We've been asked to bid for a yearly lot of 150 clockwork singing birds for a group of city museums: one small bird on a perch, in a round gilt cage on a closed drum. They'll be demonstrated at the counter and sold in the museum shops as a premium piece, so looks and sound come before cost. The tender says no batteries or electronics. The song must have trills and notes that slide in pitch. Beak and tail should move with the notes, and the head should look about. I want at least 50 seconds of singing from six turns of the key, wound with finger and thumb.

It has to stand on a shelf 190 mm deep with 300 mm of headroom and weigh no more than 1.3 kg. People will pick it up by the top, so that must be safe. Staff need to stop it in mid-song and have it stay stopped, even fully wound, and the stop control must take a clumsy 30 N push downwards without bending. It lives indoors. The museums will send repairs to whichever local clockmaker wins that contract, so the works must come into view with ordinary small screwdrivers, and taking the case off mustn't upset any setting. Use standard metric screws.

We're a small clock and brass workshop. We have no rolls for patterned strip and can't twist wire, and 150 a year won't pay for dies or moulds. Final setting is done by hand at one bench, so let it be done in the open with the works running.

## Design

**What the song and the counter ask for**

The song needs air, a pitch that slides and a valve quick enough for trills. The bird needs two motions: beak with tail, and head. The hard loads come from hands: winding, lifting by the top (about 11 N) and 30 N down on the stop.

**1. One slide whistle instead of a row of pipes.** Eight fixed pipes would need eight cams. At 2.5 mm each that is 20 mm of height, and there are 7 mm between bedplate and barrel. They still could not slide. One brass tube of 7 mm bore with a piston needs two cams, one for pitch and one for air. The pitch cam's 2.6 mm depth is multiplied by a lever of 8 to 32 mm, which gives about 10 mm of piston travel.

**2. Cams on an upright barrel.** A barrel lying on its side is 48.7 mm high over its teeth, and its key would come out through the decorated wall. Upright, the key hides underneath and the cams ride on the barrel itself. One turn carries 56 notes: 10 long ones and five trills. The price is that the piece must be tilted or lifted to wind it.

**3. The spring.** A bought 14 × 0.35 × 1,500 mm mainspring fits a 44 mm bore round a 10 mm arbor, with about 13 turns in it. The song is meant for the top six, but no stopwork is in the model yet to end it there. I estimate 0.44 N m fully wound and 0.22 six turns later.
- Strip stress: 6 × 440 / (14 × 0.35²) = 1,540 MPa, high, against a tensile strength of roughly 1,900 for hardened clock spring. Its fatigue life has to be confirmed by the maker or a winding test.
- Finger force on the key, at 12 mm radius: 440 / 24 = 18 N each.
- Weakest section of the 42CrMo4 arbor, the 3 mm thread relief: 16 × 440 / (π × 3³) = 83 MPa in shear.

**4. A train that a fan can pace.** 96:12, 60:10 and 42:3 give 672:1. The barrel should run at 7.5 rpm falling to 4.5, the fan at about 5,000 falling to 3,000. A single-start worm of this diameter has a lead angle of 11.5°. Friction of 0.15 takes 8.5° of that, so barely a quarter of the drive would get through, and none at a friction of 0.2. Three starts give 37°. The worm's 1.1 mm pivots end in points on hard endstones. At the first mesh the load is 440 / 24 = 18 N, carried by a hardened steel pinion against brass teeth 3 mm wide.

**5. Enough wind at the end of the spring.** The windway is 0.4 mm deep and about 0.87 mm² in area. At 0.85 kPa air leaves at √(2 × 850 / 1.2) = 38 m/s, and with a flow coefficient of 0.7 the whistle draws about 23 cm³/s. A board 48 × 32 mm, rocked ±3 mm at 45 mm from its hinge, sweeps 4.9 cm³ a stroke. One chamber gives 18 cm³/s at the final 3.6 strokes a second, less than the whistle draws. Chambers on both sides of the board give 35. The pump's peak torque is 0.7 N × 3 mm = 2.1 N mm; the spring still offers 220 / 48 = 4.6 N mm there before losses.

A sprung reservoir evens out the strokes, and a pin lifts a spill flap when it is full.

**6. Beak and tail share the air cam.** The lever that opens the valve also lifts the beak rod about 1 mm. That swings the tail 6° and opens the beak about 30° on long notes, less in trills, so beak and sound cannot drift apart. A third cam of ±0.9 mm turns the head 30° or more each way; a spur keeps its return spring from carrying it past 45°. Both 0.7 mm rods run up inside the 5 mm perch post.

**7. The bird stands on the works, not on the case.** If the drum carried the perch, each opening would part the rods from their rockers. So a bridge on standoffs above the pillars carries perch and floor. The drum's top is open to 58 mm radius and the floor is 56.6, so the case lifts off over the bird. Three screws free the cage and three free the case.

**8. A stop that holds wherever the fan rests.** A pin between the vanes would let the fan run on to the next vane. Instead a 0.7 mm spring wire presses a disc on the fan's arbor. Bent 1.5 mm over 18 mm it gives 3 × 206,000 × 0.0118 × 1.5 / 18³ = 1.9 N. Allowing for play I count on 1 N, so with a friction of 0.15 at 5.5 mm the brake gives 0.8 N mm against 440 / 672 = 0.65.

For the 30 N push:
- 2 mm spring-steel handle, 21 mm free: 630 / 0.785 = 800 MPa; such wire yields above 1,000.
- C45 post, at its 3.45 mm soldered spigot: 705 / 4.03 = 175 MPa.
- 1.5 mm C45 lever, at its slot: 891 / 3.32 = 270 MPa. Normalised C45 yields at about 340. A keeper screw in that slot carries the lever nearer to the load than its pivot is.

These sums are for the piece held in the hand. Standing free, it would tip at roughly 9 N on the end of a straight handle, so that end is turned down to 0.8 mm above the shelf, which takes the push. It lies 40 mm outside the line of the two nearest feet, so the piece tilts 0.8 / 40 = 0.02 rad, about 1°, at most.

**9. Ornament without rolls or dies.** Garland, bead row and laurel bands are bought by the metre, hooped with one seam and soldered on. Five of the 30 cage bars are bought twisted wire. The other 25 are 1.5 mm brass, bent on a form. Cage and case are gilded after soldering.

**Making, at 150 a year**
- Spun C260 brass, 0.5 mm: drum top, plinth, lower band. Each needs only a form.
- Laser-cut sheet: plates, levers, cam blanks, bottom cover. Pivot holes are reamed and cam edges milled. The plates have windows to save mass.
- Turned C360 brass: barrel, pillars, studs, feet, chest nuts, the whistle's plug, piston and cap. The whistle itself is sawn from tube. Wheels and pinions are hobbed; the two pinion arbors and the worm are hardened O1.
- Plywood boards, beech chest and reservoir head, 0.1 mm leather skins with card stiffeners, all glued.
- Resin-printed bird shells, painted and covered with dyed feathers.
- Bought: mainspring, ornament, twisted wire, feathers, glass eyes, standoffs, pins, standard screws and nuts. There are no cables.

**Assembly**
1. Fit studs, pillars and rim blocks to the bedplate.
2. Close spring and arbor in the barrel with its cams; set in barrel, train and governor.
3. Add the valve lever, top plate, ratchet, click, crank, rockers and pitch lever.
4. Glue up bellows, chest and whistle as one unit and screw it in; join the pump link.
5. Fit stop, bottom cover, feet and key.
6. Add bridge and floor, then the finished bird on its perch.
7. With the works running, set the two rod shoes and the valve's 0.15 mm lash.
8. Lower the case and screw it on, then the cage.

**Check against the brief**
- Shelf depth 190 mm: met, 166 mm over the stop handle.
- Headroom 300 mm: met, 266 mm with the ring folded.
- Mass 1.3 kg: estimated at 1.0 to 1.15 kg; to be weighed.
- 50 s from six turns: six turns at a mean 6 rpm is 60 s; to be tested. Six turns put into a run-down spring reach less torque, so stopwork must be added or the song proved from there too.
- Finger-and-thumb winding: 18 N each; to be tested.
- Trills and slides: provided by the cams; sound to be tested.
- Beak, tail and head motion: the linkage gives the angles; the return by weight and light springs is to be tested.
- Lifting by the top: about 4 N on each of the three M1.6 case screws, or 3 MPa. The ring sees 0.32 × 11 × 15 / 1.05 = 50 MPa, against about 100 for annealed C260; solder joints to be proof-pulled.
- Stays stopped: 0.8 against 0.65 N mm, a thin margin; to be tested. So is the wave washer on the lever's pivot, which must hold the lever against the wire's push, 1.9 × 17.6 = 33 N mm. If either slips, the disc must be larger or the washer stiffer.
- 30 N on the stop: met for strength. Standing free, the piece tilts by about 1° until the handle's turned-down end meets the shelf; to be tried.
- Opening without upsetting settings, and setting in the open: met. Six slotted screws, M2 and M1.6, open it, and nothing that is set rides on the case.
- Standard metric screws: met, deeper in too. Bare wood would need tapping screws, so the chest has two glued-in brass nuts for M2 × 6. The bird's two levers would need special shoulder screws, so they turn on plain bushes under M1.6 × 4.
- No electrics, no dies or moulds: met.
- Cost: not costed; a price has to be worked out before we bid.

**Trade-offs still open**
- Tempo falls by 40% over a wind, since nothing evens out the spring. The museums must be asked whether that will do; if not, it needs a fusee or a flatter spring.
- Wind pressure halves if the reservoir runs nearly empty; a longer, softer reservoir spring would steady it.
- The trill flanks climb at about 42°, so cam wear needs watching: a life run must show whether the brass air cam has to be steel.
- The pump opens to about 14 mm at its tip, and its folds lie flat at about 15.6 mm, so the skins must be cut and glued accurately.

design.py (build123d, millimetres) builds the pieces and their assembly, and ends with product, the parts list, where each made piece names the folder of its shop programs. Its other words: bodies: what moves as one, the first standing still; joins: how the copies of a body hold; joints: a tree, each at 0 in the pose drawn; flexible: thin and springy; stops: copies that meet at the end of a range; loops: pins that close a linkage; couples: gears, screws, belts and cables; followers: pushed along until they touch; springs: their two ends; order: each copy with the way it comes from, and how far; show: about six seconds of the product at work; slings: cloth or cord fast to two bodies; bends: pressed aside as the other moves; yearly: how many are made in a year; spec: the ratings, loads, sizes and flows of such a product; drives: what moves each axis. Part 1 of 4:

FILE: design.py
"""Clockwork singing bird in a round gilt cage.

A going barrel, wound from below and paced by a fan, pumps a double bellows and carries three cams:
one slides the whistle's piston, one opens the air valve and works beak and tail, one turns the head.
"""
import functools
import math

from build123d import *
from build123d import SkipClean


# ---------------------------------------------------------------- fits
PLAY = 0.04  # off a shaft that runs in a reamed hole
TIGHT, PIN_TIGHT = 0.03, 0.02  # on a shaft that is pressed into one, and on one of 2.5 or less
SOLDER_GAP = 0.05
SHAKE = 0.1  # end play at each side of a moving piece
LEAD_IN = 0.2
CLEAR = {1.6: 1.8, 2: 2.2, 2.5: 2.7, 3: 3.2}
PITCH = {1.6: 0.35, 2: 0.4, 2.5: 0.45, 3: 0.5, 4: 0.7}

# ---------------------------------------------------------------- drum and underside
DRUM_T = 0.5
RIM_R, RIM_Z, RIM_TOP = 80, 12, 20
WALL_R, WALL_Z, WALL_TOP = 72.3, 27.6, 64.6
WALL_LAP, SEAM_GAP, SEAM_W = 2.5, 0.02, 0.08  # of the mouldings inside the wall; under a soldered strip; between its ends
LEDGE_R, LEDGE_Z = 67.6, 70
NECK_R, DECK_Z, DECK_HOLE_R = 62, 79.5, 58
RELIEF, RELIEF_SLOPE = 0.6, 0.42  # the ornament's greatest height, and height over half width
GARLANDS, GARLAND_AT = 15, 96
BEADS_EACH, BEAD_R, BEAD_SLOPE, BEAD_BACK, BEAD_ALONG = 17, 0.85, 0.6, 0.2, 3.9  # beads to each garland; their place down the plinth's slope
FOOT_H, FOOT_CIRCLE, FOOT_ANGLES = 12.6, 67, (-112, 8, 128)
FOOT_TAPPED, KEY_TAPPED, ARBOR_THREAD = 5.5, 6.9, 4.2
ARBOR_RELIEF, BALL_RELIEF = 1.6, 1.5
SCREW_ANGLES = (-116, 4, 124)  # of the band's screws
BAND_SCREW_Z = 75.8
RIM_ANGLES, RIM_SCREW_Z = (-150, -30, 90), 15.5
COVER_T, COVER_R = 0.4, 79.2
SPACER_D, SPACER_H = 10, 5
BLOCK_W, BLOCK_IN, BLOCK_SCREW_R, BLOCK_TAPPED = 6, 65.3, 68.3, 4.5
BLOCK_Z = FOOT_H + COVER_T
KEY_D, KEY_H, KEY_TOP, WING_T, WING_H, WING_R, WING_AT = 8, 9.8, 12, 2, 5.2, 4.5, 12
SOUND_SLOT = (-12, -50, 26, 5)  # x, y, length, width

# ---------------------------------------------------------------- cage
BARS, ROPE_EVERY, BAR_CIRCLE = 30, 6, 59.5
BAR_D, ROPE_D, ROPE_LEAD = 1.5, 2.3, 4.4
BAR_FOOT, BAR_END = 80.5, 11.5
DOME_Z, DOME_R, CROWN_BEND_AT, CROWN_BEND_R = 211, 56, 30.5, 32
BAND_R, BAND_T, BAND_Z, BAND_TOP = 62.7, 0.5, 70.2, 82.8
BAND_LIP_R = 57
LOWER_LAUREL_H, LAUREL_T, SEAM_AT = 10.4, 0.4, 104
HOOP_Z, HOOP_H, HOOP_T = 178.3, 8, 0.6
HOOP_R = BAR_CIRCLE + BAR_D / 2
CROWN_Z, CROWN_T, CROWN_R = 238, 0.8, 17
FINIAL_H, FINIAL_TAPPED = 8.5, 4.8
COLLAR_T, COLLAR_R = 0.6, 18.5
COLLAR_Z = CROWN_Z + CROWN_T + ROPE_D
BALL_R, BALL_Z, BALL_STUD = 7.6, 258, 7.6
RING_R, RING_D, RING_HOLE, RING_FALL = 15, 2.2, 4.6, 36.2

# ---------------------------------------------------------------- floor and perch
FLOOR_Z, FLOOR_R, FLOOR_T, CLOTH_T = 83, 56.6, 3, 1
BRIDGE_T, BRIDGE_HUB_R, BRIDGE_ARM_R, BRIDGE_EYE_R, STANDOFF_H = 4, 9, 2.5, 4, 18
BRIDGE_TOP = FLOOR_Z - CLOTH_T - FLOOR_T
PERCH_SCREW_UP, PERCH_SCREW_L = 1.8, 6  # from the bridge's underside: its head and the driver pass under the floor
STUB_D, STUB_L, STUB_FLAT, GUIDE_W, GUIDE_L, GUIDE_T = 10, 9, 4.2, 3, 9, 1.5
BOSS_D, FLANGE_D = 14, 20
POST_D, POST_BORE, POST_Z, POST_TOP = 5, 4, 77, 136.4
CROSSBAR_D, CROSSBAR_Z, CROSSBAR_L, KNOB_D = 6, 124, 29, 7
STEM_D, LEAF_T = 1, 0.3
STEM_Y = -(POST_D + STEM_D) / 2
UPPER_STEM = [(-22, 126), (-17, 118, 6), (-12.5, 104.5, 3), (-7, 103, 6), (0, 99, 2), (6, 103.8, 5), (12, 104.8, 6), (18, 102.5, 5), (22, 98.3, 5), (35, 95.6, 10), (43, 97.6)]
LOWER_STEM = [(-7, 95.5), (0, 93, 2), (6, 95.5, 2), (12, 91)]
TWIG = [(0, 0), (-3.5, -5, 5), (-3.8, -11.5)]
TWIGS = [(41.5, 97.6, 0), (1, 100, 38)]  # x, z, lean

# ---------------------------------------------------------------- bird
SHELL_T, DOWN_T, COMB = 0.8, 0.25, 0.3  # the shell, the least depth of the feathers on it, and their ridges
NECK_X, NECK_D, NECK_SEAT, NECK_BORE, NECK_TOP, NECK_MOUTH = -6.5, 2.5, 2, 1.1, 157, (1.4, 4)
BODY_TOP, HEAD_Z, HEAD_TOP = 153.2, 153.6, 166
BODY_ROWS = [  # breast line, back line, half width
    ((-12.7, BODY_TOP), (-0.3, BODY_TOP), 6.1), ((-12.7, 148.3), (1.9, 151.2), 7), ((-11.5, 142.3), (4.6, 149.4), 7.6),
    ((-7.9, 136.9), (7.4, 147.5), 7.8), ((-2, 133.9), (10.1, 145.5), 7.6), ((5, 131.5), (12.8, 143.5), 6.9),
    ((11.5, 130.6), (15.3, 141.6), 5.7), ((17.5, 131.8), (18.3, 139.2), 3.6)]
RUMP_ROW = ((22.5, 132.8), (22.8, 135.8), 1.2)  # feathers only
HEAD_ROWS = [(HEAD_Z, 6.5), (156.5, 6.9), (159.5, 6.7), (162.3, 5.9), (164.3, 4.6), (165.5, 2.9), (HEAD_TOP, 1.3)]  # height, radius
WING_FEATHERS = [  # root, tip, half width
    ((-1, -6.9, 146), (19, -6.6, 133.5), 2.8), ((1, -6.2, 145), (27, -4.6, 130.5), 2.9), ((0, -7.3, 142.5), (24.5, -5.8, 125.5), 3),
    ((-1, -7, 140), (26.5, -5, 119.5), 3.1), ((-1, -6, 137.5), (21, -5.8, 118), 2.8)]
TAIL_ROOT, TAIL_RISE, TAIL_L = (16, 139.4), 20, 19
EYE_D, EYE_AT = 2, (-1.5, 4.3, 163.3)  # from the neck's axis
BEAK_PIVOT, BEAK_T, BEAK_PIN_D, BEAK_RISE = (-10.1, 161.2), 1.2, 0.8, 18
BEAK_WIRE_D, BEAK_WIRE_FOOT, BEAK_WIRE_Z, BEAK_HEEL_Z = 1, (2.6, 0.5), 143.2, 159.2
FRAME_BACK, FRAME_FACE = -3.6, -2.4
GLUE_PAD = [(-5.5, 146), (-3, 141), (3, 140), (1, 144), (-2.5, 147)]
SOCKET_HALF, SOCKET_Z, SOCKET_TOP = 3.2, 135.2, 137.2
LUGS, LUG_T, LUG_HALF = (145.8, 150.1), 1.5, 2.1
LEVER_T, LEVER_HUB_R, LEVER_SHAKE, BIRD_BOSS_R = 0.8, 2.05, 0.15, 1.55
BIRD_PIVOT_D, BIRD_BUSH_H = 2.5, LEVER_T + LEVER_SHAKE
TAIL_EYE, FORK_W, FORK_L, EYE_WALL = (1.9, 2.1), 1.6, 1.65, 0.7  # round the rods' hooks
TAIL_PIVOT, TAIL_BOB, TAIL_LEVER_Y, BEAK_HOOK_Z = (10, 138.6), (-0.6, 145), -0.15, 142.2
CRANK_PIVOT, CRANK_Y = (-3.6, 139.4), 2.55
FINGER_R, FINGER_D, FINGER_Z, FINGER_T, HEAD_STOP = 3.3, 1.6, 148.8, 1.2, 45
NECK_WIRE, NECK_COIL, NECK_PITCH, NECK_FREE = 0.2, 1.25, 0.25, 75
NECK_START, NECK_WOUND, NECK_LEGS, NECK_KNEE, NECK_TOE = -66, 1552, (3.6, 1.7), 0.3, 0.6
NECK_SPRING_Z = LUGS[0] + LUG_T + NECK_WIRE
ROD_D, ROD_Y, ROD_BEND, ROD_HOLE = 0.7, 1.3, 1.1, 0.85
SHOE_Z, SHOE_H, SHOE_D, SHOE_OFF, SHOE_SCREW_Z, SHOE_TURNS = 60, 5.5, 4, 0.85, 3.4, (-65, 90)
ROD_Z, SHOE_FLOOR = SHOE_Z + 1.5, 0.8
ROD_SPRING = dict(wire=0.2, outer=1.6, active_coils=24, free_length=10, fitted_length=FLOOR_Z - STUB_L - SHOE_Z - SHOE_H)


def polar(radius, angle, about=(0, 0)):
    return (about[0] + radius * math.cos(math.radians(angle)), about[1] + radius * math.sin(math.radians(angle)))


# ---------------------------------------------------------------- frame and train
PLATE_T, BED_R = 2, 71.5
BED_Z = BLOCK_Z + SPACER_H
BED_TOP = BED_Z + PLATE_T
PILLAR_D, PILLAR_H, SPIGOT_D, PILLAR_SPIGOT, PILLAR_GROOVE = 6, 35, 4, 1, 2.2
TOP_Z = BED_TOP + PILLAR_H
TOP_FACE = TOP_Z + PLATE_T
PILLARS = [(-9, -22), (-8, 14), (42, 30), (38, -25)]
STANDOFFS = PILLARS[:3]
MODULE, BACKLASH, TOPPED = 0.5, 0.06, 0.1  # the pinions' leaves are topped, which leaves a land of 0.24 or more
BARREL_TEETH, SECOND_LEAVES, FIRST_SHIFT = 96, 12, 0.3
SECOND_TEETH, THIRD_LEAVES, SECOND_SHIFT = 60, 10, 0.4
WORM_TEETH, WORM_STARTS, WORM_D = 42, 3, 2.5
LEAD_ANGLE = math.degrees(math.asin(WORM_STARTS * MODULE / WORM_D))
WORM_LEAD = math.pi * WORM_D * math.tan(math.radians(LEAD_ANGLE))
WORM_WHEEL_D = WORM_TEETH * MODULE / math.cos(math.radians(LEAD_ANGLE))
BARREL, SECOND_WAY, THIRD_WAY = (22, 1), 110, 45
SECOND = polar(MODULE * (BARREL_TEETH + SECOND_LEAVES) / 2, SECOND_WAY, BARREL)
THIRD = polar(MODULE * (SECOND_TEETH + THIRD_LEAVES) / 2, THIRD_WAY, SECOND)
WORM = (THIRD[0], THIRD[1] + (WORM_WHEEL_D + WORM_D) / 2, 36)
WORM_L, WORM_WHEEL_T, WORM_PHASE = 6, 2, -3.3
WORM_PIVOT, WORM_POINT, WORM_NECK, WORM_NECK_L, FAN_SHAFT = 1.1, 0.45, 1.2, 3.5, 2.4  # thin, so that the wheel can start it
FAN_R, FAN_W, FAN_T, FAN_LAP, FAN_FROM = 15, 30, 0.3, 1.5, -14.1  # along the worm, from its middle
FAN_HUB_D, FAN_HUB_L, DISC_D, DISC_T = 4, 3, 14, 0.8
FAN_HUB_AT = FAN_FROM - FAN_W - 0.3
BRACKET_LEG, BRACKET_W, BRACKET_BASE, BRACKET_L, BRACKET_HOLES = 3, 6, 5, 12.5, (-4.6, -9.8)
BRACKETS = (11, FAN_HUB_AT - FAN_HUB_L - 0.7)  # their faces toward +x, from the worm's middle
STONE_T, STONE_W, STONE_SCREW = 1, 5, 5.5
BARREL_R, BARREL_BORE, BARREL_Z, BARREL_FLOOR, BARREL_TOP, LID_T = 23, 44, 27, 29.5, 46, 1.5
BARREL_HUB_D, BARREL_FACE, LID_D, LID_TIGHT = 12, 3, 44.6, 0.08
ARBOR_CORE, ARBOR_JOURNAL, ARBOR_PIVOT, ARBOR_SQUARE = 10, 6, 5, 3.5
SPRING_T, SPRING_W, SPRING_TURNS, SPRING_EYES = 0.35, 14, 18, (3.2, 4.2)  # 1500 long
HOOK_D, HOOK_HEAD, HOOK_GAP, HOOK_LIP = 2, 3, 0.55, 0.4
WALL_HOOK_D, WALL_HOOK_NECK, WALL_HOOK_HEAD, WALL_HOOK_LIP = 4, 2.2, 5, 0.6
HOOK_Z = (BARREL_FLOOR + BARREL_TOP - LID_T) / 2
PIVOT_D, CRANK_PIVOT_D, ARBOR_D = 2, 2.5, 3
WHEEL_Z, WHEEL_T, WHEEL_SEAT = 46.7, 1.5, 4
STEEL_T = 1.5  # levers, link, ratchet and click
BUSH_SEAT, PIVOT_BUSH_H = 3, STEEL_T + 0.25  # of the bushes that they turn on, with end play on the thickest sheet
RATCHET_TEETH, RATCHET_R, RATCHET_ROOT = 16, 7.5, 6.2
CLICK = (30, -8.5)
WIRE_D, WIRE_EYE, WIRE_L, WIRE_KINK, WIRE_FREE, WIRE_SCREWS = 0.7, 1.4, 32, 10, 7, 5  # the click's spring
CLICK_SPRING = (32.9, 29)
CLICK_SCREWS = [CLICK_SPRING, polar(WIRE_SCREWS, 90 + WIRE_KINK, CLICK_SPRING)]
CRANK_THROW, CRANK_D, CRANK_H, CRANK_AT = 3, 11, 3, 100
CRANK_Z = TOP_FACE + 0.4
LINK_Z = CRANK_Z + CRANK_H + SHAKE / 2
STOP_PIVOT, STOP_L, STOP_HALF, STOP_SWING, KEEPER_R, KEEPER_AT, KEEPER_HALF = (-13, 30), 32, 3.8, 14, 26, 83, 6
STOP_Z, STOP_BUSH_H, KEEPER = BED_Z - STEEL_T, STEEL_T + 1.2, polar(KEEPER_R, KEEPER_AT, STOP_PIVOT)
STOP_POST_D, STOP_SPIGOT, HANDLE_D, HANDLE_Z, HANDLE_L, GRUB_L = 5, 3.5, 2, 10, 26, 3
HANDLE_BEND, HANDLE_GAP, HANDLE_FLAT = 4, 0.8, 0.2  # the bend's radius, its end above the shelf, and the flat's depth under the grub screw
BRAKE_R, BRAKE_PRESS = 5.5, 1.5  # where the stop's spring bears on the disc, and how far it is bent then
BRAKE_FOOT, BRAKE_ARM, BRAKE_HOLE = -1.2, 11, WIRE_D + SOLDER_GAP  # the spring's foot and the root of its arm, from its knee; the hole that it stands in

# ---------------------------------------------------------------- cams and followers
CAM_T, CAM_SCREWS, CAM_BOSS = 1.5, 9, 12
CAM_HOLES = (6, 15.8, 4)  # count, circle's radius, hole's radius
PITCH_CAM_Z, AIR_CAM_Z = 23, 25.5
CAM_R, AIR_DEPTH, PITCH_DEPTH, AIR_RAMP = 24.5, 1, 2.6, 3
TRILL, TRILL_LIFT, TRILL_RAMP, TRILL_REST = 3.6, 0.45, 1.2, 0.9  # a trill's note, its lift, each flank, and the rest after it
VALVE_PIVOT, VALVE_NOSE_AT, VALVE_NOSE_R, PITCH_PIVOT, PITCH_NOSE_AT, PITCH_NOSE_R = (15, -27.5), -86, 0.3, (50, -6), 2, 0.6
# The song: start, count of notes, each one's length in degrees of the barrel's turn, first and last pitch from 0 (low) to 1 (high).
SONG = [(4, 1, 10, 0.5, 1), (17, 6, TRILL, 1, 1), (42, 1, 14, 1, 0), (59, 10, TRILL, 0.1, 0.9), (98, 1, 11, 1, 0.3), (114, 1, 9, 0, 0.8),
        (125, 1, 9, 0.4, 1), (137, 8, TRILL, 0.7, 0.7), (168, 1, 15, 0.7, 0), (192, 10, TRILL, 0.9, 0.4), (232, 1, 16, 1, 0), (251, 1, 11, 0, 1),
        (265, 12, TRILL, 1, 0.6), (311, 1, 11, 0.8, 0), (326, 1, 14, 0, 1)]
HEAD_CAM_Z, HEAD_CAM_T, HEAD_CAM_R, HEAD_CAM_LIFT, HEAD_CAM_SEAT = 49, 3, 10.3, 0.9, 9
GLANCES = [(8, 0), (26, 1), (42, 1), (76, -1), (96, -1), (114, 0), (140, 0), (158, 1), (190, 1), (224, -1), (254, -1), (288, 1), (320, 1), (338, 0)]  # barrel's turn, head's side
LEVER_POST, LEVER_POST_H, ROCKER_Z = 6, 11, 64.5
LEG_R = 1.4
BEAK_ROCKER_Y = VALVE_PIVOT[1] + 2 * LEG_R
HEAD_ROCKER_X = BARREL[0] - HEAD_CAM_R - LEG_R

# ---------------------------------------------------------------- bellows and whistle
WEDGE, ROOT_GAP, BOARD_L, BOARD_H, BOARD_Z = 6, 6, 48, 32, 38
BOARD_T, PUMP_T, HINGE_T, HINGE_BEVEL = 3, 4, 0.3, 45
SKIN_T, SKIN_LAP, SKIN_FIN = 0.1, 1.97, 1.8  # zephyr skin; the two pump skins meet in a glued seam on their board, and so cover its bevel
CARD_T, SIDE_CARD_IN, END_CARD_IN = 0.2, 0.65, 0.6  # bare skin between a card and each crease
ROOT = ROOT_GAP / 2 / math.sin(math.radians(WEDGE / 2))  # from the line where a chamber's faces would meet
CHEST_X, CHEST_W, CHEST_H, CHEST_FRONT, CHEST_BACK = -40, 15, 35, -52, -12
CHEST_ROOM = (-45, -21, 23, 52)  # y from, y to, z from, z to
CHEST_SCREWS = [(-32.5, -48.5), (-32.5, -17)]
CHEST_NUT_D, CHEST_NUT_L = 4, 6
RESERVOIR_Y, RESERVOIR_HEAD_H, SPILL_AT = 21, BOARD_H + 2, 24
OUTER_APEX = (CHEST_X, CHEST_BACK - ROOT)
INNER_APEX = polar(PUMP_T, -WEDGE, OUTER_APEX)
RESERVOIR_APEX = (CHEST_X - 2 * BOARD_T, RESERVOIR_Y + ROOT)
PORT_D, DELIVERY_X, INTAKE_IN, FEED_IN = 3, (-37, -28.2), 5, 3.5
FLAP_W, FLAP_L, FLAP_T = 5.8, 12, 0.2
PUMP_PIN_D, PUMP_PIN_IN = 1.5, 3
PUMP_PIN = polar(PUMP_T / 2, -WEDGE, polar(ROOT + BOARD_L - PUMP_PIN_IN, 90 - WEDGE, OUTER_APEX))
CRANK_PIN = polar(CRANK_THROW, CRANK_AT, THIRD)  # at the middle of the pump's stroke
LINK_L = math.dist(PUMP_PIN, CRANK_PIN)
LID_X = CHEST_X + CHEST_W
WHISTLE_Y, WHISTLE_Z, WHISTLE_D, WHISTLE_BORE, WHISTLE_L = -38, 35, 8, 7, 46
PLUG_L, WINDWAY, MOUTH_L, AIR_COLUMN, PISTON_L, PISTON_ROD_D = 8, 0.4, 1, 13, 8, 1.5
PISTON_X = LID_X + PLUG_L + AIR_COLUMN
PITCH_FINGER_D, PITCH_FINGER_SEAT, BUTTON_D, BUTTON_T, CAP_T = 3.5, 2.5, 6, 6.5, 1
BUTTON_X, CAP_X = PITCH_PIVOT[0] - PITCH_FINGER_D / 2 - BUTTON_T, LID_X + WHISTLE_L + CAP_T
CAP_VENT = (0, 2.7, 1.2)  # x, y, diameter
PISTON_ROD_X = PISTON_X + PISTON_L - 4.5
PISTON_SPRING = dict(wire=0.2, outer=3.2, active_coils=20, free_length=29, fitted_length=BUTTON_X - CAP_X)
VALVE_Z, VALVE_ROD_D, PALLET_T, PALLET_FACE_T, STAY_X = AIR_CAM_Z + CAM_T / 2, 2, 1.5, 0.5, 3
VALVE_LASH = 0.15  # between paddle and tappet, so that the pallet always seats; it is set on the rod's thread, and locked
TAPPET_H, TAPPET_NUT_H, TAPPET_ON, VALVE_THREAD = 4, 1, 1.7, 5
TAPPET_X = VALVE_PIVOT[0] - LEG_R - VALVE_LASH - TAPPET_H
PALLET_X = LID_X - PALLET_FACE_T - PALLET_T
VALVE_SPRING = dict(wire=0.25, outer=3.5, active_coils=10, free_length=15.5, fitted_length=PALLET_X - CHEST_X)
RESERVOIR_SPRING = dict(wire=0.3, outer=5, active_coils=5, free_length=14.5, fitted_length=6.3)
SPILL_PIN_D = 1.5


# ================================================================ outlines that several pieces share
def path(points, close=False):
    """A line through (x, y), or (x, y, radius) where the corner is rounded."""
    spots, count, stops = [Vector(p[0], p[1]) for p in points], len(points), []
    for k, point in enumerate(points):
        here = spots[k]
        if len(point) < 3:
            stops.append((here,))
            continue
        back, on = (spots[k - 1] - here).normalized(), (spots[(k + 1) % count] - here).normalized()
        half = math.acos(back.dot(on)) / 2
        reach, sag = point[2] / math.tan(half), point[2] / math.sin(half) - point[2]
        stops.append((here + back * reach, here + (back + on).normalized() * sag, here + on * reach))
    edges = []
    for k, stop in enumerate(stops):
        if len(stop) == 3:
            edges.append(Edge.make_three_point_arc(*stop))
        if (close or k < count - 1) and (stops[(k + 1) % count][0] - stop[-1]).length > 1e-6:
            edges.append(Edge.make_line(stop[-1], stops[(k + 1) % count][0]))
    return Wire(edges)


def outline(points, plane=Plane.XY):
    """The face inside such a line, looking the way of the plane."""
    face = Face(path(points, close=True))
    return plane * (face if face.normal_at().Z > 0 else -face)


def half_section(*points):
    """(radius, height) points of a piece that is turned about z."""
    return outline(points, Plane.XZ)


def steps(*lengths, lead=LEAD_IN):
    """The half section of a shaft: its lowest z, then (diameter, top z) for each step. Both ends are chamfered."""
    z, points = lengths[0], []
    for diameter, top in lengths[1:]:
        points += [(diameter / 2, z), (diameter / 2, top)]
        z = top
    (low_r, low), (high_r, high) = points[0], points[-1]
    return half_section((0, low), (low_r - lead, low), (low_r, low + lead), *points[1:-1], (high_r, high - lead), (high_r - lead, high), (0, high))


def relief(size):
    """The diameter of the groove in which a thread ends."""
    return round(size - 1.4 * PITCH[size], 1)


def arm(*knots):
    """A lever's arm: round knots (x, y, radius) and the tangents between them."""
    with BuildSketch() as sketch:
        for x, y, radius in knots:
            with Locations((x, y)):
                Circle(radius)
        for (x0, y0, r0), (x1, y1, r1) in zip(knots, knots[1:]):
            way = math.degrees(math.atan2(y1 - y0, x1 - x0))
            side = math.degrees(math.acos((r0 - r1) / math.hypot(x1 - x0, y1 - y0)))
            add(outline([polar(r0, way - side, (x0, y0)), polar(r1, way - side, (x1, y1)), polar(r1, way + side, (x1, y1)), polar(r0, way + side, (x0, y0))]))
    return sketch.sketch


def less(point, origin):
    return (point[0] - origin[0], point[1] - origin[1])


def gear(teeth, shift=0.0, helix=0.0, topped=0.0):
    """Involute teeth of 20 degrees, the first on +x."""
    slant = math.cos(math.radians(helix))
    pitch, press = teeth * MODULE / slant / 2, math.atan(math.tan(math.radians(20)) / slant)
    base, tip, root = pitch * math.cos(press), pitch + MODULE * (1 + shift) - topped, pitch - MODULE * (1.25 - shift)
    thick = (MODULE * (math.pi / 2 + 2 * shift * math.tan(math.radians(20))) - BACKLASH) / slant

    def half(radius):
        roll = math.acos(min(base / radius, 1))
        return math.degrees(thick / 2 / pitch + math.tan(press) - press - math.tan(roll) + roll)

    flank, edges = (root, (max(root, base) + tip) / 2, tip), []
    for k in range(teeth):
        at = k * 360 / teeth
        rise, fall = [polar(r, at - half(r)) for r in flank], [polar(r, at + half(r)) for r in flank[::-1]]
        edges += [Edge.make_three_point_arc(*rise), Edge.make_line(rise[-1], fall[0]), Edge.make_three_point_arc(*fall),
                  Edge.make_line(fall[-1], polar(root, at + 360 / teeth - half(root)))]
    return Face(Wire(edges))


def gear_tip(teeth, shift=0.0, topped=0.0):
    return MODULE * (teeth + 2 + 2 * shift) - 2 * topped


def meshing(wheel_teeth, leaves, way, wheel_turn=0.0):
    """How far a pinion is turned to lie between the teeth of its wheel."""
    return way + 180 + 180 / leaves + (way - wheel_turn) * wheel_teeth / leaves


def cam(follower_at, levels):
    """A cam's outline from (barrel's turn, radius): each dwell and each ramp is an arc."""
    edges = []
    for (a, r), (b, s) in zip(levels, [*levels[1:], (levels[0][0] + 360, levels[0][1])]):
        edges.append(Edge.make_three_point_arc(polar(r, follower_at - a), polar((r + s) / 2, follower_at - (a + b) / 2), polar(s, follower_at - b)))
    face = Face(Wire(edges))
    return face if face.normal_at().Z > 0 else -face


def on_wall(radius, angle, z):
    """A place on a round wall: x along it, y up, z outward."""
    return Plane((*polar(radius, angle), z), x_dir=(*polar(1, angle + 90), 0), z_dir=(*polar(1, angle), 0))


def spun(inside, thickness):
    """The half section of a spun shell from its inside line."""
    line = path(inside)
    sides = [line.offset_2d(thickness, side=side, closed=True) for side in (Side.LEFT, Side.RIGHT)]
    return Plane.XZ * Face(max(sides, key=lambda wire: wire.bounding_box().max.X))


def wire_section(line, diameter):
    return Plane(line @ 0, z_dir=line % 0) * Face(Wire.make_circle(diameter / 2))


# ================================================================ drum and underside
# The case is a wall of pattern-rolled strip, soldered between two spun mouldings: the drum's top and the plinth
LAP_R = WALL_R - 2 * DRUM_T - SEAM_GAP
DRUM_LINE = [  # the inside, from the deck's hole down to the wall
    (DECK_HOLE_R, DECK_Z - DRUM_T), (NECK_R - DRUM_T, DECK_Z - DRUM_T, 1.2), (NECK_R - DRUM_T, LEDGE_Z - 1.5, 1.8),
    (LEDGE_R - DRUM_T, LEDGE_Z - DRUM_T - 0.3, 1.2), (LEDGE_R + 0.7, 66.6, 2.5), (LAP_R, WALL_TOP + 0.2, 1.2), (LAP_R, WALL_TOP - WALL_LAP - 0.5)]
SLOPE_TOP, SLOPE_FOOT = (LAP_R, WALL_Z - 0.3), (75.3, 22.9)
PLINTH_LINE = [(LAP_R - 0.7, WALL_Z + WALL_LAP), (LAP_R, WALL_Z + WALL_LAP, 0.6), (*SLOPE_TOP, 1), (*SLOPE_FOOT, 1.8), (RIM_R - DRUM_T, RIM_TOP + 1.4, 3), (RIM_R - DRUM_T, RIM_Z)]
# One garland: along the wall, height, radius; and for leaves: along, height, length, width, slope.
GARLAND_BUDS = [(2.9, 42, 1.3), (1.5, 45.5, 0.9), (3.5, 45.6, 0.9), (8.5, 40.3, 1.3), (11.4, 37.3, 1.6), (14.6, 36.6, 0.8), (12.8, 52.6, 0.7),
                (14.1, 52.2, 0.55), (22.2, 36.7, 1.1), (24.8, 36.6, 1), (21.1, 39.4, 0.6), (18.2, 51.3, 1)]
GARLAND_LEAVES = [(7.1, 46.9, 4.6, 3, 80), (2.7, 49.4, 4.2, 2, 95), (28.4, 45.5, 4.4, 2.7, 100), (3.7, 38.2, 3.4, 1.7, -20), (6.9, 43.1, 2.8, 1.4, 20),
                  (12.4, 40.7, 3.8, 1.6, 15), (17.2, 38.9, 5.2, 2.2, 105), (19.5, 39.4, 2.1, 1.3, 0), (23.3, 40.3, 3.2, 1.5, 5), (25.5, 42.3, 3.6, 1.4, 15),
                  (27.7, 39.2, 3.6, 1.5, -50), (9.3, 51.7, 3.6, 2.2, -30), (12.2, 48.6, 3.6, 2.4, 60), (23.3, 51.8, 4, 2.5, -45), (27, 51.6, 3.8, 2.4, 50),
                  (23.5, 48.3, 3.2, 1.7, 40), (26.2, 48.6, 2.6, 0.9, -30)]
GARLAND_STALKS = [(10.6, 39.4, 2.2, 0.6, -20), (22.7, 38.6, 2.2, 0.6, -25), (11.7, 51, 2.4, 0.6, 25), (22.6, 50, 2.6, 0.6, -15), (25.2, 49.9, 1.8, 0.6, -30)]
ROSETTES = [((18.2, 51.3), 9, 2.2, 0.68), ((2.9, 42), 5, 1.7, 0.9)]  # daisy and rose: middle, petals, their circle's radius, their own
ROOTED = 0.06


@functools.cache
def bud(radius, slope=RELIEF_SLOPE):
    """A round boss that stands on z = 0, its root a little below."""
    height = min(RELIEF, slope * radius)
    with BuildPart() as boss:
        with BuildSketch(Plane.XZ):
            with BuildLine():
                RadiusArc((0, height), (radius, -ROOTED), (radius**2 + (height + ROOTED) ** 2) / (2 * (height + ROOTED)))
                Polyline((radius, -ROOTED), (0, -ROOTED), (0, height))
            make_face()
        revolve()
    return boss.part


def lens(length, width, z):
    tips = ((-length / 2, 0, z), (length / 2, 0, z))
    return Face(Wire([Edge.make_three_point_arc(tips[0], (0, -width / 2, z), tips[1]), Edge.make_three_point_arc(tips[1], (0, width / 2, z), tips[0])]))


@functools.cache
def petal(length, width):
    with BuildPart() as boss:
        loft([lens(length, width, -ROOTED), lens(length * 0.55, width * 0.25, min(RELIEF, RELIEF_SLOPE * width / 2))])
    return boss.part


def wall_bosses(sunk):
    """One garland, on the wall's outside or so far in from it."""
    buds = GARLAND_BUDS + [(*polar(circle, 90 + k * 360 / count, middle), radius) for middle, count, circle, radius in ROSETTES for k in range(count)]
    flowers = [(along, z, 0, bud(radius)) for along, z, radius in buds]
    leaves = [(along, z, slope, petal(length, width)) for along, z, length, width, slope in GARLAND_LEAVES + GARLAND_STALKS]
    return [on_wall(WALL_R - sunk, math.degrees(along / WALL_R), z).location * Rot(0, 0, turn) * boss for along, z, turn, boss in flowers + leaves]


def hoop_of(repeat, count, start, holes=()):
    """A strip of so many repeats, hooped with one seam."""
    with BuildPart() as strip, SkipClean():
        with PolarLocations(0, count, start_angle=start):
            add(repeat, clean=False)
        seam = Rot(0, 0, start) * Box(RIM_R, SEAM_W, 2 * DECK_Z, align=(Align.MIN, Align.CENTER, Align.CENTER), mode=Mode.PRIVATE)
        add([seam, *holes], clean=False, mode=Mode.SUBTRACT)
    return strip.part


def garland_strip():
    """The flowers are embossed in the wall itself, and are hollow behind."""
    with BuildPart() as repeat:
        revolve(half_section((WALL_R - DRUM_T, WALL_Z), (WALL_R, WALL_Z), (WALL_R, WALL_TOP), (WALL_R - DRUM_T, WALL_TOP)), revolution_arc=360 / GARLANDS)
        add(wall_bosses(0))
        add(wall_bosses(DRUM_T), mode=Mode.SUBTRACT)
    return hoop_of(repeat.part, GARLANDS, GARLAND_AT)


def beaded_wire():
    """Flat at the back, where it lies on the plinth's slope."""
    down = math.degrees(math.atan2(*less(SLOPE_FOOT, SLOPE_TOP)[::-1]))
    back = polar(DRUM_T + SEAM_GAP, down + 90, polar(BEAD_ALONG, down, SLOPE_TOP))
    radius, z = face = polar(BEAD_BACK, down + 90, back)
    with BuildPart() as repeat:
        revolve(half_section(*[polar(side * (BEAD_R + 0.05), down, at) for at, side in ((back, -1), (back, 1), (face, 1), (face, -1))]), revolution_arc=360 / GARLANDS)
        add([on_wall(radius, (k + 0.5) * 360 / GARLANDS / BEADS_EACH, z).location * Rot(-90 - down, 0, 0) * bud(BEAD_R, BEAD_SLOPE) for k in range(BEADS_EACH)])
    return hoop_of(repeat.part, GARLANDS, GARLAND_AT)


NECK_HOLES = [(NECK_R, a, BAND_SCREW_Z, 3.6) for a in SCREW_ANGLES]  # radius, angle, height, diameter
RIM_HOLES = [(RIM_R, a, RIM_SCREW_Z, CLEAR[1.6]) for a in RIM_ANGLES]


def moulding(line, screw_holes):
    with BuildPart() as shell:
        revolve(spun(line, DRUM_T))
        for radius, angle, z, diameter in screw_holes:
            with Locations(on_wall(radius, angle, z)):
                Cylinder(diameter / 2, 3, mode=Mode.SUBTRACT)
    return shell.part


def make_drum():
    """Open at the top, so that the case lifts off over the bird."""
    return moulding(DRUM_LINE, NECK_HOLES)


def make_plinth():
    return moulding(PLINTH_LINE, RIM_HOLES)


def make_neck_nut():
    with BuildPart() as nut:
        revolve(steps(-3, (5, -0.7), (3.6 - SOLDER_GAP, 0)))
        Hole(1)
    return nut.part


STOP_POST = (STOP_PIVOT[0], STOP_PIVOT[1] + STOP_L)


def make_bottom_cover():
    with BuildPart() as cover:
        with BuildSketch():
            Circle(COVER_R)
            with Locations(*[polar(FOOT_CIRCLE, a) for a in FOOT_ANGLES]):
                Circle(CLEAR[3] / 2, mode=Mode.SUBTRACT)
            with Locations(BARREL):
                Circle(ARBOR_PIVOT / 2 + 0.5, mode=Mode.SUBTRACT)
            with Locations(SOUND_SLOT[:2]):
                SlotOverall(*SOUND_SLOT[2:], mode=Mode.SUBTRACT)
            add(arc_slot(STOP_L, 90, -STOP_SWING, STOP_POST_D + 1, STOP_PIVOT), mode=Mode.SUBTRACT)
        extrude(amount=COVER_T)
    return cover.part


def rim_block_plan():
    with BuildSketch() as plan:
        Circle(RIM_R - DRUM_T - SHAKE / 2)
        with Locations((BLOCK_IN, 0)):
            Rectangle(RIM_R, BLOCK_W, align=(Align.MIN, Align.CENTER), mode=Mode.INTERSECT)
        with Locations((BLOCK_SCREW_R, 0)):
            Circle(1.25, mode=Mode.SUBTRACT)
    return plan.sketch


def make_rim_block():
    """Screwed under the bedplate: the three centre the drum on the movement, and take its screws."""
    with BuildPart() as block:
        extrude(rim_block_plan(), amount=SPACER_H)
        with Locations(on_wall(RIM_R - DRUM_T, 0, RIM_SCREW_Z - BLOCK_Z)):
            Hole(0.8, BLOCK_TAPPED)
    return block.part


def make_foot_spacer():
    with BuildPart() as spacer:
        revolve(steps(0, (SPACER_D, SPACER_H)))
        Hole(CLEAR[3] / 2)
    return spacer.part


def make_foot():
    with BuildPart() as foot:
        revolve(half_section((0, 0), (1.7, 0), (1.9, 0.2), (2.2, 4.2), (4.1, 4.6, 1.3), (4.1, 7.4, 1.1), (2.8, 8.2, 0.6), (2.8, 9.6, 0.6), (6, 10.2, 0.8),
                             (6, FOOT_H - LEAD_IN), (6 - LEAD_IN, FOOT_H), (0, FOOT_H)))
        with Locations((0, 0, FOOT_H)):
            Hole(1.5, FOOT_TAPPED)
    return foot.part


def key_blank():
    with BuildPart() as blank:
        revolve(steps(0, (KEY_D, KEY_H - 3), (KEY_D - 1.5, KEY_H - 1.5), (KEY_D - 0.5, KEY_H)))
    return blank.part


def make_key_hub():
    with BuildPart() as hub:
        add(key_blank())
        with Locations((0, 0, KEY_H)):
            Hole(2, KEY_TAPPED)
        Box(KEY_D + 1, WING_T + SOLDER_GAP, 2 * WING_H, mode=Mode.SUBTRACT)
    return hub.part


def make_key_wings():
    """Both wings in one; the bridge between them lies in the hub's slot, notched for the arbor's end."""
    bridge, notch = WING_H - SOLDER_GAP, KEY_H - ARBOR_RELIEF - ARBOR_THREAD - 0.5
    with BuildPart() as wings:
        with BuildSketch():
            add(outline([(0, 0), (KEY_D / 2, 0), (WING_AT, 2.4), (WING_AT, bridge + 0.6), (KEY_D / 2 + 1, bridge), (0, bridge)]))
            with Locations((WING_AT, WING_R)):
                Circle(WING_R)
            mirror(about=Plane.YZ)
            with Locations((0, notch)):
                RectangleRounded(4.8, WING_H, 0.5, align=(Align.CENTER, Align.MIN), mode=Mode.SUBTRACT)
        extrude(amount=WING_T)
    return wings.part


def arc_slot(radius, start, swing, width, about=(0, 0)):
    with BuildSketch() as slot:
        SlotArc(Edge.make_three_point_arc(*[polar(radius, start + swing * share, about) for share in (0, 0.5, 1)]), width)
    return slot.sketch


DISC_X = WORM[0] + FAN_HUB_AT - FAN_HUB_L  # the brake disc's face
BRAKE_KNEE = less((DISC_X - WIRE_D / 2 + BRAKE_PRESS, WORM[1] - BRAKE_R), STOP_PIVOT)  # with the stop set, and the spring unbent
BRAKE_PLACE = Rot(0, 0, STOP_SWING) * Pos(*BRAKE_KNEE)  # on the stop lever
BRAKE_H = WORM[2] - STOP_Z
BRAKE_LINE = [(BRAKE_FOOT, 0), (BRAKE_FOOT, BRAKE_H - 4.8, 3), (0.1, BRAKE_H, 1.4), (-0.7, BRAKE_H + 2)]


def make_stop_lever():
    """The brake spring stands in a hole of its side arm, so that steel and not solder bears it; a keeper in its slot carries the lever and ends its swing."""
    foot = [(BRAKE_PLACE * Pos(along, 0)).position for along in (BRAKE_FOOT, BRAKE_ARM)]
    with BuildPart() as lever:
        with BuildSketch():
            add(arm((0, 0, STOP_HALF), (0, STOP_L, STOP_HALF)))
            for angle in (KEEPER_AT, KEEPER_AT + STOP_SWING):
                add(arm((0, 0, STOP_HALF - 1), (*polar(KEEPER_R, angle), KEEPER_HALF)))
            add(arm((foot[0].X, foot[0].Y, 2), (foot[1].X, foot[1].Y, 3)))
            Circle(BUSH_SEAT / 2, mode=Mode.SUBTRACT)
            add(arc_slot(KEEPER_R, KEEPER_AT, STOP_SWING, BUSH_SEAT + 0.15), mode=Mode.SUBTRACT)
            with Locations((0, STOP_L)):
                Circle(STOP_SPIGOT / 2, mode=Mode.SUBTRACT)
            with Locations(foot[0]):
                Circle(BRAKE_HOLE / 2, mode=Mode.SUBTRACT)
        extrude(amount=STEEL_T)
    return lever.part


def make_stop_spring():
    """Its knee brakes the disc on the fan's arbor, however the fan stands: 1 to 1.9 N and 0.8 N mm or more, against 0.65 at full wind."""
    return bent_wire(BRAKE_LINE, WIRE_D)


def make_stop_post():
    with BuildPart() as post:
        revolve(steps(-HANDLE_D / 2 - GRUB_L, (STOP_POST_D, STOP_Z - HANDLE_Z), (STOP_SPIGOT - SOLDER_GAP, BED_Z - HANDLE_Z - 0.3)))
        with Locations(Plane.XZ):
            Hole((HANDLE_D + SOLDER_GAP) / 2)
        with Locations(Plane.XY.reverse().offset(HANDLE_D / 2 + GRUB_L)):
            Hole(1, GRUB_L + HANDLE_D + 1)
    return post.part


def make_stop_handle():
    """Its end is turned down to just above the shelf, which takes a push that would tip the piece. The grub screw's flat keeps that end upright."""
    end = HANDLE_L - HANDLE_D / 2
    with BuildPart() as handle:
        add(bent_wire([(0, 0), (end, 0, HANDLE_BEND), (end, HANDLE_GAP - HANDLE_Z)], HANDLE_D))
        with Locations((STOP_POST_D / 2, -HANDLE_D / 2)):
            Box(3, 2 * HANDLE_FLAT, HANDLE_D, mode=Mode.SUBTRACT)
    return handle.part


def make_stop_bush():  # its flange squeezes the wave washer
    with BuildPart() as bush:
        revolve(steps(0, (BUSH_SEAT - PLAY, STOP_BUSH_H - 0.6), (7, STOP_BUSH_H)))
        Hole((2 + SOLDER_GAP) / 2)
    return bush.part


# ================================================================ cage
def bar_line(diameter):
    """A bar's centre line: its outside lies on the upper band, its end on the crown disc."""
    radius, top = HOOP_R - diameter / 2, CROWN_Z + CROWN_T + diameter / 2
    return [(radius, BAR_FOOT), (radius, DOME_Z, DOME_R), (CROWN_BEND_AT, top, CROWN_BEND_R), (BAR_END, top)]


def make_bar():
    line = Plane.XZ * path(bar_line(BAR_D))
    with BuildPart() as bar:
        sweep(wire_section(line, BAR_D), line)
    return bar.part


# The shop can't twist wire: this is bought by the metre, and laid over the cage's form by hand
def twisted_wire():
    """Two strands laid round each other."""
    line = Plane.XZ * path(bar_line(ROPE_D))
    count = round(line.length / ROPE_LEAD * 8)
    waist, tip = ROPE_D * 0.19, ROPE_D / 2
    strands = Wire([Edge.make_three_point_arc((0, -waist), (tip, 0), (0, waist)), Edge.make_three_point_arc((0, waist), (-tip, 0), (0, -waist))])
    with BuildPart() as bar:
        add(Solid.make_loft([Plane(line @ (k / count), x_dir=(0, 1, 0), z_dir=line % (k / count)).location * Rot(0, 0, 45 * k) * strands for k in range(count + 1)]))
    return bar.part


@functools.cache
def pearl(size):
    """One grain of a beaded edge."""
    with BuildPart() as grain:
        loft([Pos(0, 0, z) * Face.make_rect(side, side) for z, side in ((-ROOTED, size), (RELIEF_SLOPE * size / 2, size / 4))])
    return grain.part


def laurel(band_r, height, repeats, sprays, pearls, screws=()):
    """Pattern-rolled strip, plain at the back and hooped round a band with one seam: sprays of three leaves between two beaded edges."""
    inside, radius = band_r + SEAM_GAP, band_r + SEAM_GAP + LAUREL_T
    length = 2 * math.pi * radius / repeats
    pitch, grain = length / sprays, round(0.9 * length / pearls, 2)
    half = height / 2 - grain - 0.45
    bosses = [((k + 0.5) * length / pearls, up, 0, pearl(grain)) for k in range(pearls) for up in (grain / 2 + 0.2, height - grain / 2 - 0.2)]
    for along in [(k + 0.5) * pitch for k in range(sprays)]:
        bosses += [(along - 0.05 * pitch, height / 2 + side * 0.56 * half, -side * 42, petal(round(1.25 * half, 1), round(0.5 * pitch, 1))) for side in (-1, 1)]
        bosses.append((along + 0.12 * pitch, height / 2, 0, petal(round(0.7 * pitch, 1), round(0.3 * pitch, 1))))
    with BuildPart() as repeat:
        revolve(half_section((inside, 0), (radius, 0), (radius, height), (inside, height)), revolution_arc=360 / repeats)
        add([on_wall(radius, math.degrees(along / radius), up).location * Rot(0, 0, turn) * boss for along, up, turn, boss in bosses])
    return hoop_of(repeat.part, repeats, SEAM_AT, [on_wall(radius, a, BAND_SCREW_Z - BAND_Z).location * Cylinder(2.2, 3, mode=Mode.PRIVATE) for a in screws])


def lower_laurel():
    return laurel(BAND_R, LOWER_LAUREL_H, 9, 9, 37, SCREW_ANGLES)


def upper_laurel():
    return laurel(HOOP_R + HOOP_T, HOOP_H, 10, 11, 35)


BAND_LINE = [(BAND_LIP_R, BAND_TOP - BAND_T), (BAND_R - BAND_T, BAND_TOP - BAND_T, 1.6), (BAND_R - BAND_T, BAND_Z)]
BAR_PLACES = [(-90 + k * 360 / BARS, ROPE_D if k % ROPE_EVERY == 0 else BAR_D) for k in range(BARS)]


def make_lower_band():
    with BuildPart() as band:
        revolve(spun(BAND_LINE, BAND_T))
        for angle, diameter in BAR_PLACES:
            with Locations((*polar(HOOP_R - diameter / 2, angle), BAND_TOP)):
                Cylinder((diameter + 0.1) / 2, 3, mode=Mode.SUBTRACT)
        with Locations(*[on_wall(BAND_R, a, BAND_SCREW_Z) for a in SCREW_ANGLES]):
            Cylinder(CLEAR[2] / 2, 3, mode=Mode.SUBTRACT)
    return band.part


def make_upper_band():
    with BuildPart() as band:
        with BuildSketch():
            Circle(HOOP_R + HOOP_T)
            Circle(HOOP_R, mode=Mode.SUBTRACT)
        extrude(amount=HOOP_H)
    return band.part


def make_finial():
    """The nut under the crown."""
    with BuildPart() as finial:
        revolve(half_section((0, 0), (1.7, 0), (1.9, 0.2), (2.3, 3.6), (4.4, 4, 1.2), (4.4, 5.7, 0.8), (3.7, 6.7, 1), (5, 7.9),
                             (5, FINIAL_H - LEAD_IN), (5 - LEAD_IN, FINIAL_H), (0, FINIAL_H)))
        with Locations((0, 0, FINIAL_H)):
            Hole(1.5, FINIAL_TAPPED)
    return finial.part


def make_crown_disc():
    with BuildPart() as disc:
        with BuildSketch():
            Circle(CROWN_R)
            Circle(CLEAR[3] / 2, mode=Mode.SUBTRACT)
        extrude(amount=CROWN_T)
    return disc.part


def make_crown_collar():
    with BuildPart() as collar:
        with BuildSketch():
            add(outline([p for k in range(BARS) for p in (polar(COLLAR_R - 2, k * 360 / BARS), (*polar(COLLAR_R + 0.4, (k + 0.5) * 360 / BARS), 0.6))]))
            Circle(CLEAR[3] / 2, mode=Mode.SUBTRACT)
        extrude(amount=COLLAR_T)
    return collar.part


BALL_UP = BALL_Z - COLLAR_Z - COLLAR_T


def ball_blank():
    neck = BALL_UP - math.sqrt(BALL_R**2 - 3.6**2)
    with BuildPart() as ball:
        revolve(steps(-BALL_STUD, (3, -BALL_RELIEF), (relief(3), 0.5)))
        revolve(half_section((0, 0), (BALL_R, 0), (BALL_R, 1.5, 1), (4, 5, 3), (4, neck - 3, 0.6),
                             (4.9, neck - 2.4, 0.5), (4.9, neck - 1.6, 0.5), (3.6, neck - 0.5, 0.6), (3.6, neck + 1), (0, neck + 1)))
        with Locations((0, 0, BALL_UP)):
            Sphere(BALL_R)
    return ball.part


def make_ball():
    with BuildPart() as ball:
        add(ball_blank())
        with Locations(Plane.YZ.shift_origin((0, 0, BALL_UP))):
            Hole(RING_HOLE / 2)
    return ball.part


def make_ring():
    """Closed: its ends are butted and silver-soldered once it is through the ball."""
    with BuildPart() as ring:
        Torus(RING_R, RING_D / 2)
    return ring.part


# ================================================================ floor, perch and leaves
def floor_disc(thickness, hole, screws=()):
    with BuildPart() as disc:
        with BuildSketch():
            Circle(FLOOR_R)
            Circle(hole / 2, mode=Mode.SUBTRACT)
            for at in screws:
                with Locations(at):
                    Circle(2.9, mode=Mode.SUBTRACT)
        extrude(amount=thickness)
    return disc.part


def make_floor_board():
    """It lies on the bridge, under the perch foot's flange; the heads of the bridge's screws keep it from turning."""
    return floor_disc(FLOOR_T, BOSS_D + 0.3, STANDOFFS)


def make_floor_cloth():
    return floor_disc(CLOTH_T, BOSS_D + 0.5)


def bridge_plan():
    with BuildSketch() as plan:
        Circle(BRIDGE_HUB_R)
        for at in STANDOFFS:
            add(arm((0, 0, BRIDGE_ARM_R + 1), (*at, BRIDGE_ARM_R)))
        with Locations(*STANDOFFS):
            Circle(BRIDGE_EYE_R)
            Circle(CLEAR[3] / 2, mode=Mode.SUBTRACT)
        Circle(STUB_D / 2, mode=Mode.SUBTRACT)
    return plan.sketch


def make_perch_bridge():
    """It stands on the movement's pillars and carries perch and floor, so the bird is set, and stays set, with the drum off."""
    with BuildPart() as bridge:
        extrude(bridge_plan(), amount=BRIDGE_T)
        with Locations(on_wall(BRIDGE_HUB_R, 180, PERCH_SCREW_UP)):
            Hole(1, BRIDGE_HUB_R)
    return bridge.part


def perch_foot_blank():
    stub, shoulder = (STUB_D - PLAY) / 2, BRIDGE_TOP - FLOOR_Z
    with BuildPart() as foot:
        revolve(half_section((0, -STUB_L), (stub - 0.5, -STUB_L), (stub, 0.5 - STUB_L), (stub, shoulder), (BOSS_D / 2, shoulder), (BOSS_D / 2, 0),
                             (FLANGE_D / 2, 0), (FLANGE_D / 2, 0.5), (3.4, 1), (3.4, 3, 0.6), (0, 3)))
        with Locations((0, 0, 3)):
            CounterBoreHole(POST_BORE / 2, (POST_D + 0.1) / 2, FLOOR_Z + 3 - POST_Z)
    return foot.part


def make_perch_foot():
    """Its shoulder seats on the bridge, and the screw on its flat turns the rods to their rockers. The slot takes the rod guide."""
    with BuildPart() as foot:
        add(perch_foot_blank())
        with Locations((-STUB_FLAT, 0, BRIDGE_TOP - FLOOR_Z)):
            Box(2, STUB_D, STUB_L, align=(Align.MAX, Align.CENTER, Align.MAX), mode=Mode.SUBTRACT)
        with Locations((0, 0, -STUB_L)):
            Box(GUIDE_W, STUB_D + 1, 2 * GUIDE_T, mode=Mode.SUBTRACT)
    return foot.part


def make_rod_guide():
    """It is slipped up the two rods once they hang out of the post; their springs bear on it."""
    with BuildPart() as guide:
        with BuildSketch():
            RectangleRounded(GUIDE_W - 0.2, GUIDE_L, 0.5)
            with Locations((0, ROD_Y), (0, -ROD_Y)):
                Circle(ROD_HOLE / 2, mode=Mode.SUBTRACT)
        extrude(amount=GUIDE_T)
    return guide.part


def make_perch_post():
    with BuildPart() as post:
        with BuildSketch():
            Circle(POST_D / 2)
            Circle(POST_BORE / 2, mode=Mode.SUBTRACT)
        extrude(amount=POST_TOP - POST_Z)
    return post.part

def make_crossbar():
    """One bar with a knob at each end; the post passes through it."""
    neck = CROSSBAR_L - KNOB_D
    with BuildPart() as bar:
        revolve(half_section((0, 0), (CROSSBAR_D / 2, 0), (CROSSBAR_D / 2, neck - 0.8), (2.2, neck - 0.8), (2.2, neck + 1.5), (0, neck + 1.5)))
        with Locations((0, 0, neck + KNOB_D / 2)):
            Sphere(KNOB_D / 2)
        mirror(about=Plane.XY)
        with Locations(Plane.XZ):
            Hole((POST_D + 0.1) / 2)
    return bar.part


def bent_wire(points, diameter):
    line = path(points)
    with BuildPart() as wire:
        sweep(wire_section(line, diameter), line)
    return wire.part


def make_upper_stem():
    return bent_wire(UPPER_STEM, STEM_D)


def make_lower_stem():
    return bent_wire(LOWER_STEM, STEM_D)


def make_twig():
    return bent_wire(TWIG, STEM_D)


def leaf(length):
    """A lobed leaf whose stalk begins at the origin."""
    stalk, middle = 0.3 * length, 0.65 * length
    with BuildPart() as blade:
        with BuildSketch():
            with Locations((stalk / 2, 0)):
                Rectangle(stalk + 1.2, 0.9)
            with Locations((middle - 0.08 * length, 0)):
                Circle(0.27 * length)
            with Locations(*[polar(0.24 * length, a, (middle, 0)) for a in (-105, -52, 0, 52, 105)]):
                Circle(0.125 * length)
        extrude(amount=LEAF_T)
    return blade.part


def make_leaf():
    return leaf(10.5)


def make_small_leaf():
    return leaf(6.5)


def leaf_place(stem, share, heading, tilt, behind):
    """A leaf lies on the stem at a share of its length, rolled about it by tilt."""
    line = path(stem)
    spot, way = line @ share, line % share
    slope = math.degrees(math.atan2(way.Y, way.X))
    return Pos(spot) * Rot(0, 0, slope) * Rot(tilt, 0, 0) * Pos(0, 0, -STEM_D / 2 - LEAF_T if behind else STEM_D / 2) * Rot(0, 0, heading - slope)


def end_leaf_place(heading):
    """A leaf lies across a twig's end."""
    line = path(TWIG)
    return Plane(line @ 1, x_dir=(0, 0, 1), z_dir=line % 1).location * Rot(0, 0, heading)


# ================================================================ bird
# Dyed feathers are glued one over another on smooth shells; each coat of them is drawn as one piece
def plumed(centre, across, high, half, comb=0.0, count=32):
    """An oval section; comb raises every second point, which gives the lie of the feathers."""
    points = [centre + across * (high + comb * (k % 2)) * math.cos(t) + Vector(0, (half + comb * (k % 2)) * math.sin(t), 0)
              for k in range(count) for t in [2 * math.pi * (k + 0.5) / count]]
    return Face(Wire([Edge.make_spline(points, periodic=True, parameters=list(range(count + 1)))]))


def body_sections(rows, inset, comb=0.0, past=0.0):
    """Half ovals from breast to back, so far inside the shell's face; those that cut a room run past the middle."""
    sections, count = [], 22 if comb else 8
    for (x0, z0), (x1, z1), half in rows:
        breast, back = Vector(x0, 0, z0), Vector(x1, 0, z1)
        high, wide, points = (back - breast).length / 2 - inset - COMB / 2, half - inset - COMB / 2, []
        for k in range(count + 1):
            turn, proud = (math.pi + 2 * past) * k / count - past, comb * (k % 2)
            points.append((breast + back) / 2 + (back - breast).normalized() * (high + proud) * math.cos(turn) - Vector(0, (wide + proud) * math.sin(turn), 0))
        sections.append(Face(Wire([Edge.make_spline(points, parameters=list(range(count + 1))), Edge.make_line(points[-1], points[0])])))
    return sections


def feather(root, tip, half, flat=(0, 1, 0), stout=1.0):
    """A long feather, pointed at both ends."""
    root, tip = Vector(root), Vector(tip)
    way = (tip - root).normalized()
    edge = way.cross(Vector(flat)).normalized()
    with BuildPart() as blade:
        loft([Plane(root + (tip - root) * at, x_dir=edge, z_dir=way) * Face(Wire([Edge.make_ellipse(max(wide * half, stout * thick + 0.03), stout * thick)]))
              for at, wide, thick in ((0, 0.3, 0.45), (0.25, 0.9, 0.75), (0.55, 1, 0.7), (0.82, 0.7, 0.55), (1, 0.2, 0.4))])
    return blade.part


TAIL_PLACE = Pos(TAIL_ROOT[0], 0, TAIL_ROOT[1]) * Rot(0, -TAIL_RISE, 0)


def body_openings():
    """For the perch and for the tail."""
    with BuildPart() as openings:
        with Locations((0, (FRAME_BACK + SOCKET_HALF) / 2, SOCKET_TOP)):
            Box(2 * SOCKET_HALF + 0.1, 2 * -FRAME_BACK - 0.3, 8, align=(Align.CENTER, Align.CENTER, Align.MAX))
        with Locations(TAIL_PLACE * Pos(3, 0, -0.3)):
            Box(9, 5, 5)
    return openings.part


def body_shell(pad=None):
    with BuildPart() as room:
        loft(body_sections(BODY_ROWS, SHELL_T, past=0.1))
        with Locations((NECK_X, 0, BODY_TOP)):
            Cylinder(4.9, 1)
        if pad:
            extrude(outline(pad, across(FRAME_BACK)), amount=6, mode=Mode.SUBTRACT)
    with BuildPart() as shell:
        loft(body_sections(BODY_ROWS, 0))
        add([room.part, body_openings()], mode=Mode.SUBTRACT)
    return shell.part


def mirrored(left):
    with BuildPart() as right:
        add(left)
        mirror(about=Plane.XZ, mode=Mode.REPLACE)
    return right.part


def make_left_body():
    return body_shell(GLUE_PAD)


def make_right_body():
    return mirrored(body_shell())


def body_plumage():
    """The left side's coat and wing; it closes over the rump."""
    with BuildPart() as coat:
        loft(body_sections([*BODY_ROWS, RUMP_ROW], -DOWN_T, COMB))
        for root, tip, half in WING_FEATHERS:
            add(feather(root, tip, half, stout=1.4))
        loft(body_sections(BODY_ROWS, -0.03, past=0.1), mode=Mode.SUBTRACT)
        add(body_openings(), mode=Mode.SUBTRACT)
    return coat.part


def tail_feathers():
    """Four feathers, their quills bound round the lever's tang."""
    with BuildPart() as tail:
        for spread, lift, length in ((0, 1, TAIL_L + 1), (0, -0.2, TAIL_L - 4), (-2.6, -0.9, TAIL_L - 1.5), (2.6, -0.9, TAIL_L - 1.5)):
            add(feather((0.6, spread / 4, lift / 2), (length, spread, lift), 2.2, flat=(0, 0.25 * spread, 1)))
        with Locations((2.2, 0, 0)):
            Box(4.4, 3, 2.8)
        with Locations((1.5, TAIL_LEVER_Y + LEVER_T / 2, 0)):
            Box(4, LEVER_T + 0.1, 1.3, mode=Mode.SUBTRACT)
    return tail.part


UPPER_BEAK_PLACE = Pos(-4, 0, 163.4) * Rot(0, -90 + BEAK_RISE - 2, 0)  # from the neck's axis


def skull():
    """About the neck's axis; it widens no further than its foot."""
    with BuildPart() as core:
        loft([Pos(0, 0, z) * Face(Wire([Edge.make_ellipse(radius, 0.9 * radius)])) for z, r in HEAD_ROWS for radius in [min(r, HEAD_ROWS[0][1]) - 0.2]], ruled=True)
    return core.part


def head_openings():
    """For the beak's halves, their pin and the eyes."""
    with BuildPart() as openings:
        extrude(outline([(-8, 158.3), (-4.5, 158.3), (-3, 157.3), (4.2, 157.3), (4.2, 162.4), (3.2, 164.3), (-1.5, 164.3), (-3.4, 162.9), (-8, 163.5)], Plane.XZ),
                amount=BEAK_T / 2 + 0.25, both=True)
        with Locations(Plane.XZ), Locations((BEAK_PIVOT[0] - NECK_X, BEAK_PIVOT[1])):
            Cylinder(BEAK_PIN_D / 2 + 0.05, 16)
        with Locations(UPPER_BEAK_PLACE):
            Box(1.7, 2.9, 4, align=(Align.CENTER, Align.CENTER, Align.MIN))
        with Locations(*[Plane((EYE_AT[0], side * EYE_AT[1], EYE_AT[2]), z_dir=(0, side, 0)) for side in (-1, 1)]):
            Sphere(EYE_D / 2 + 0.03)
            Cylinder(EYE_D / 2 + 0.03, 3, align=(Align.CENTER, Align.CENTER, Align.MIN))
    return openings.part
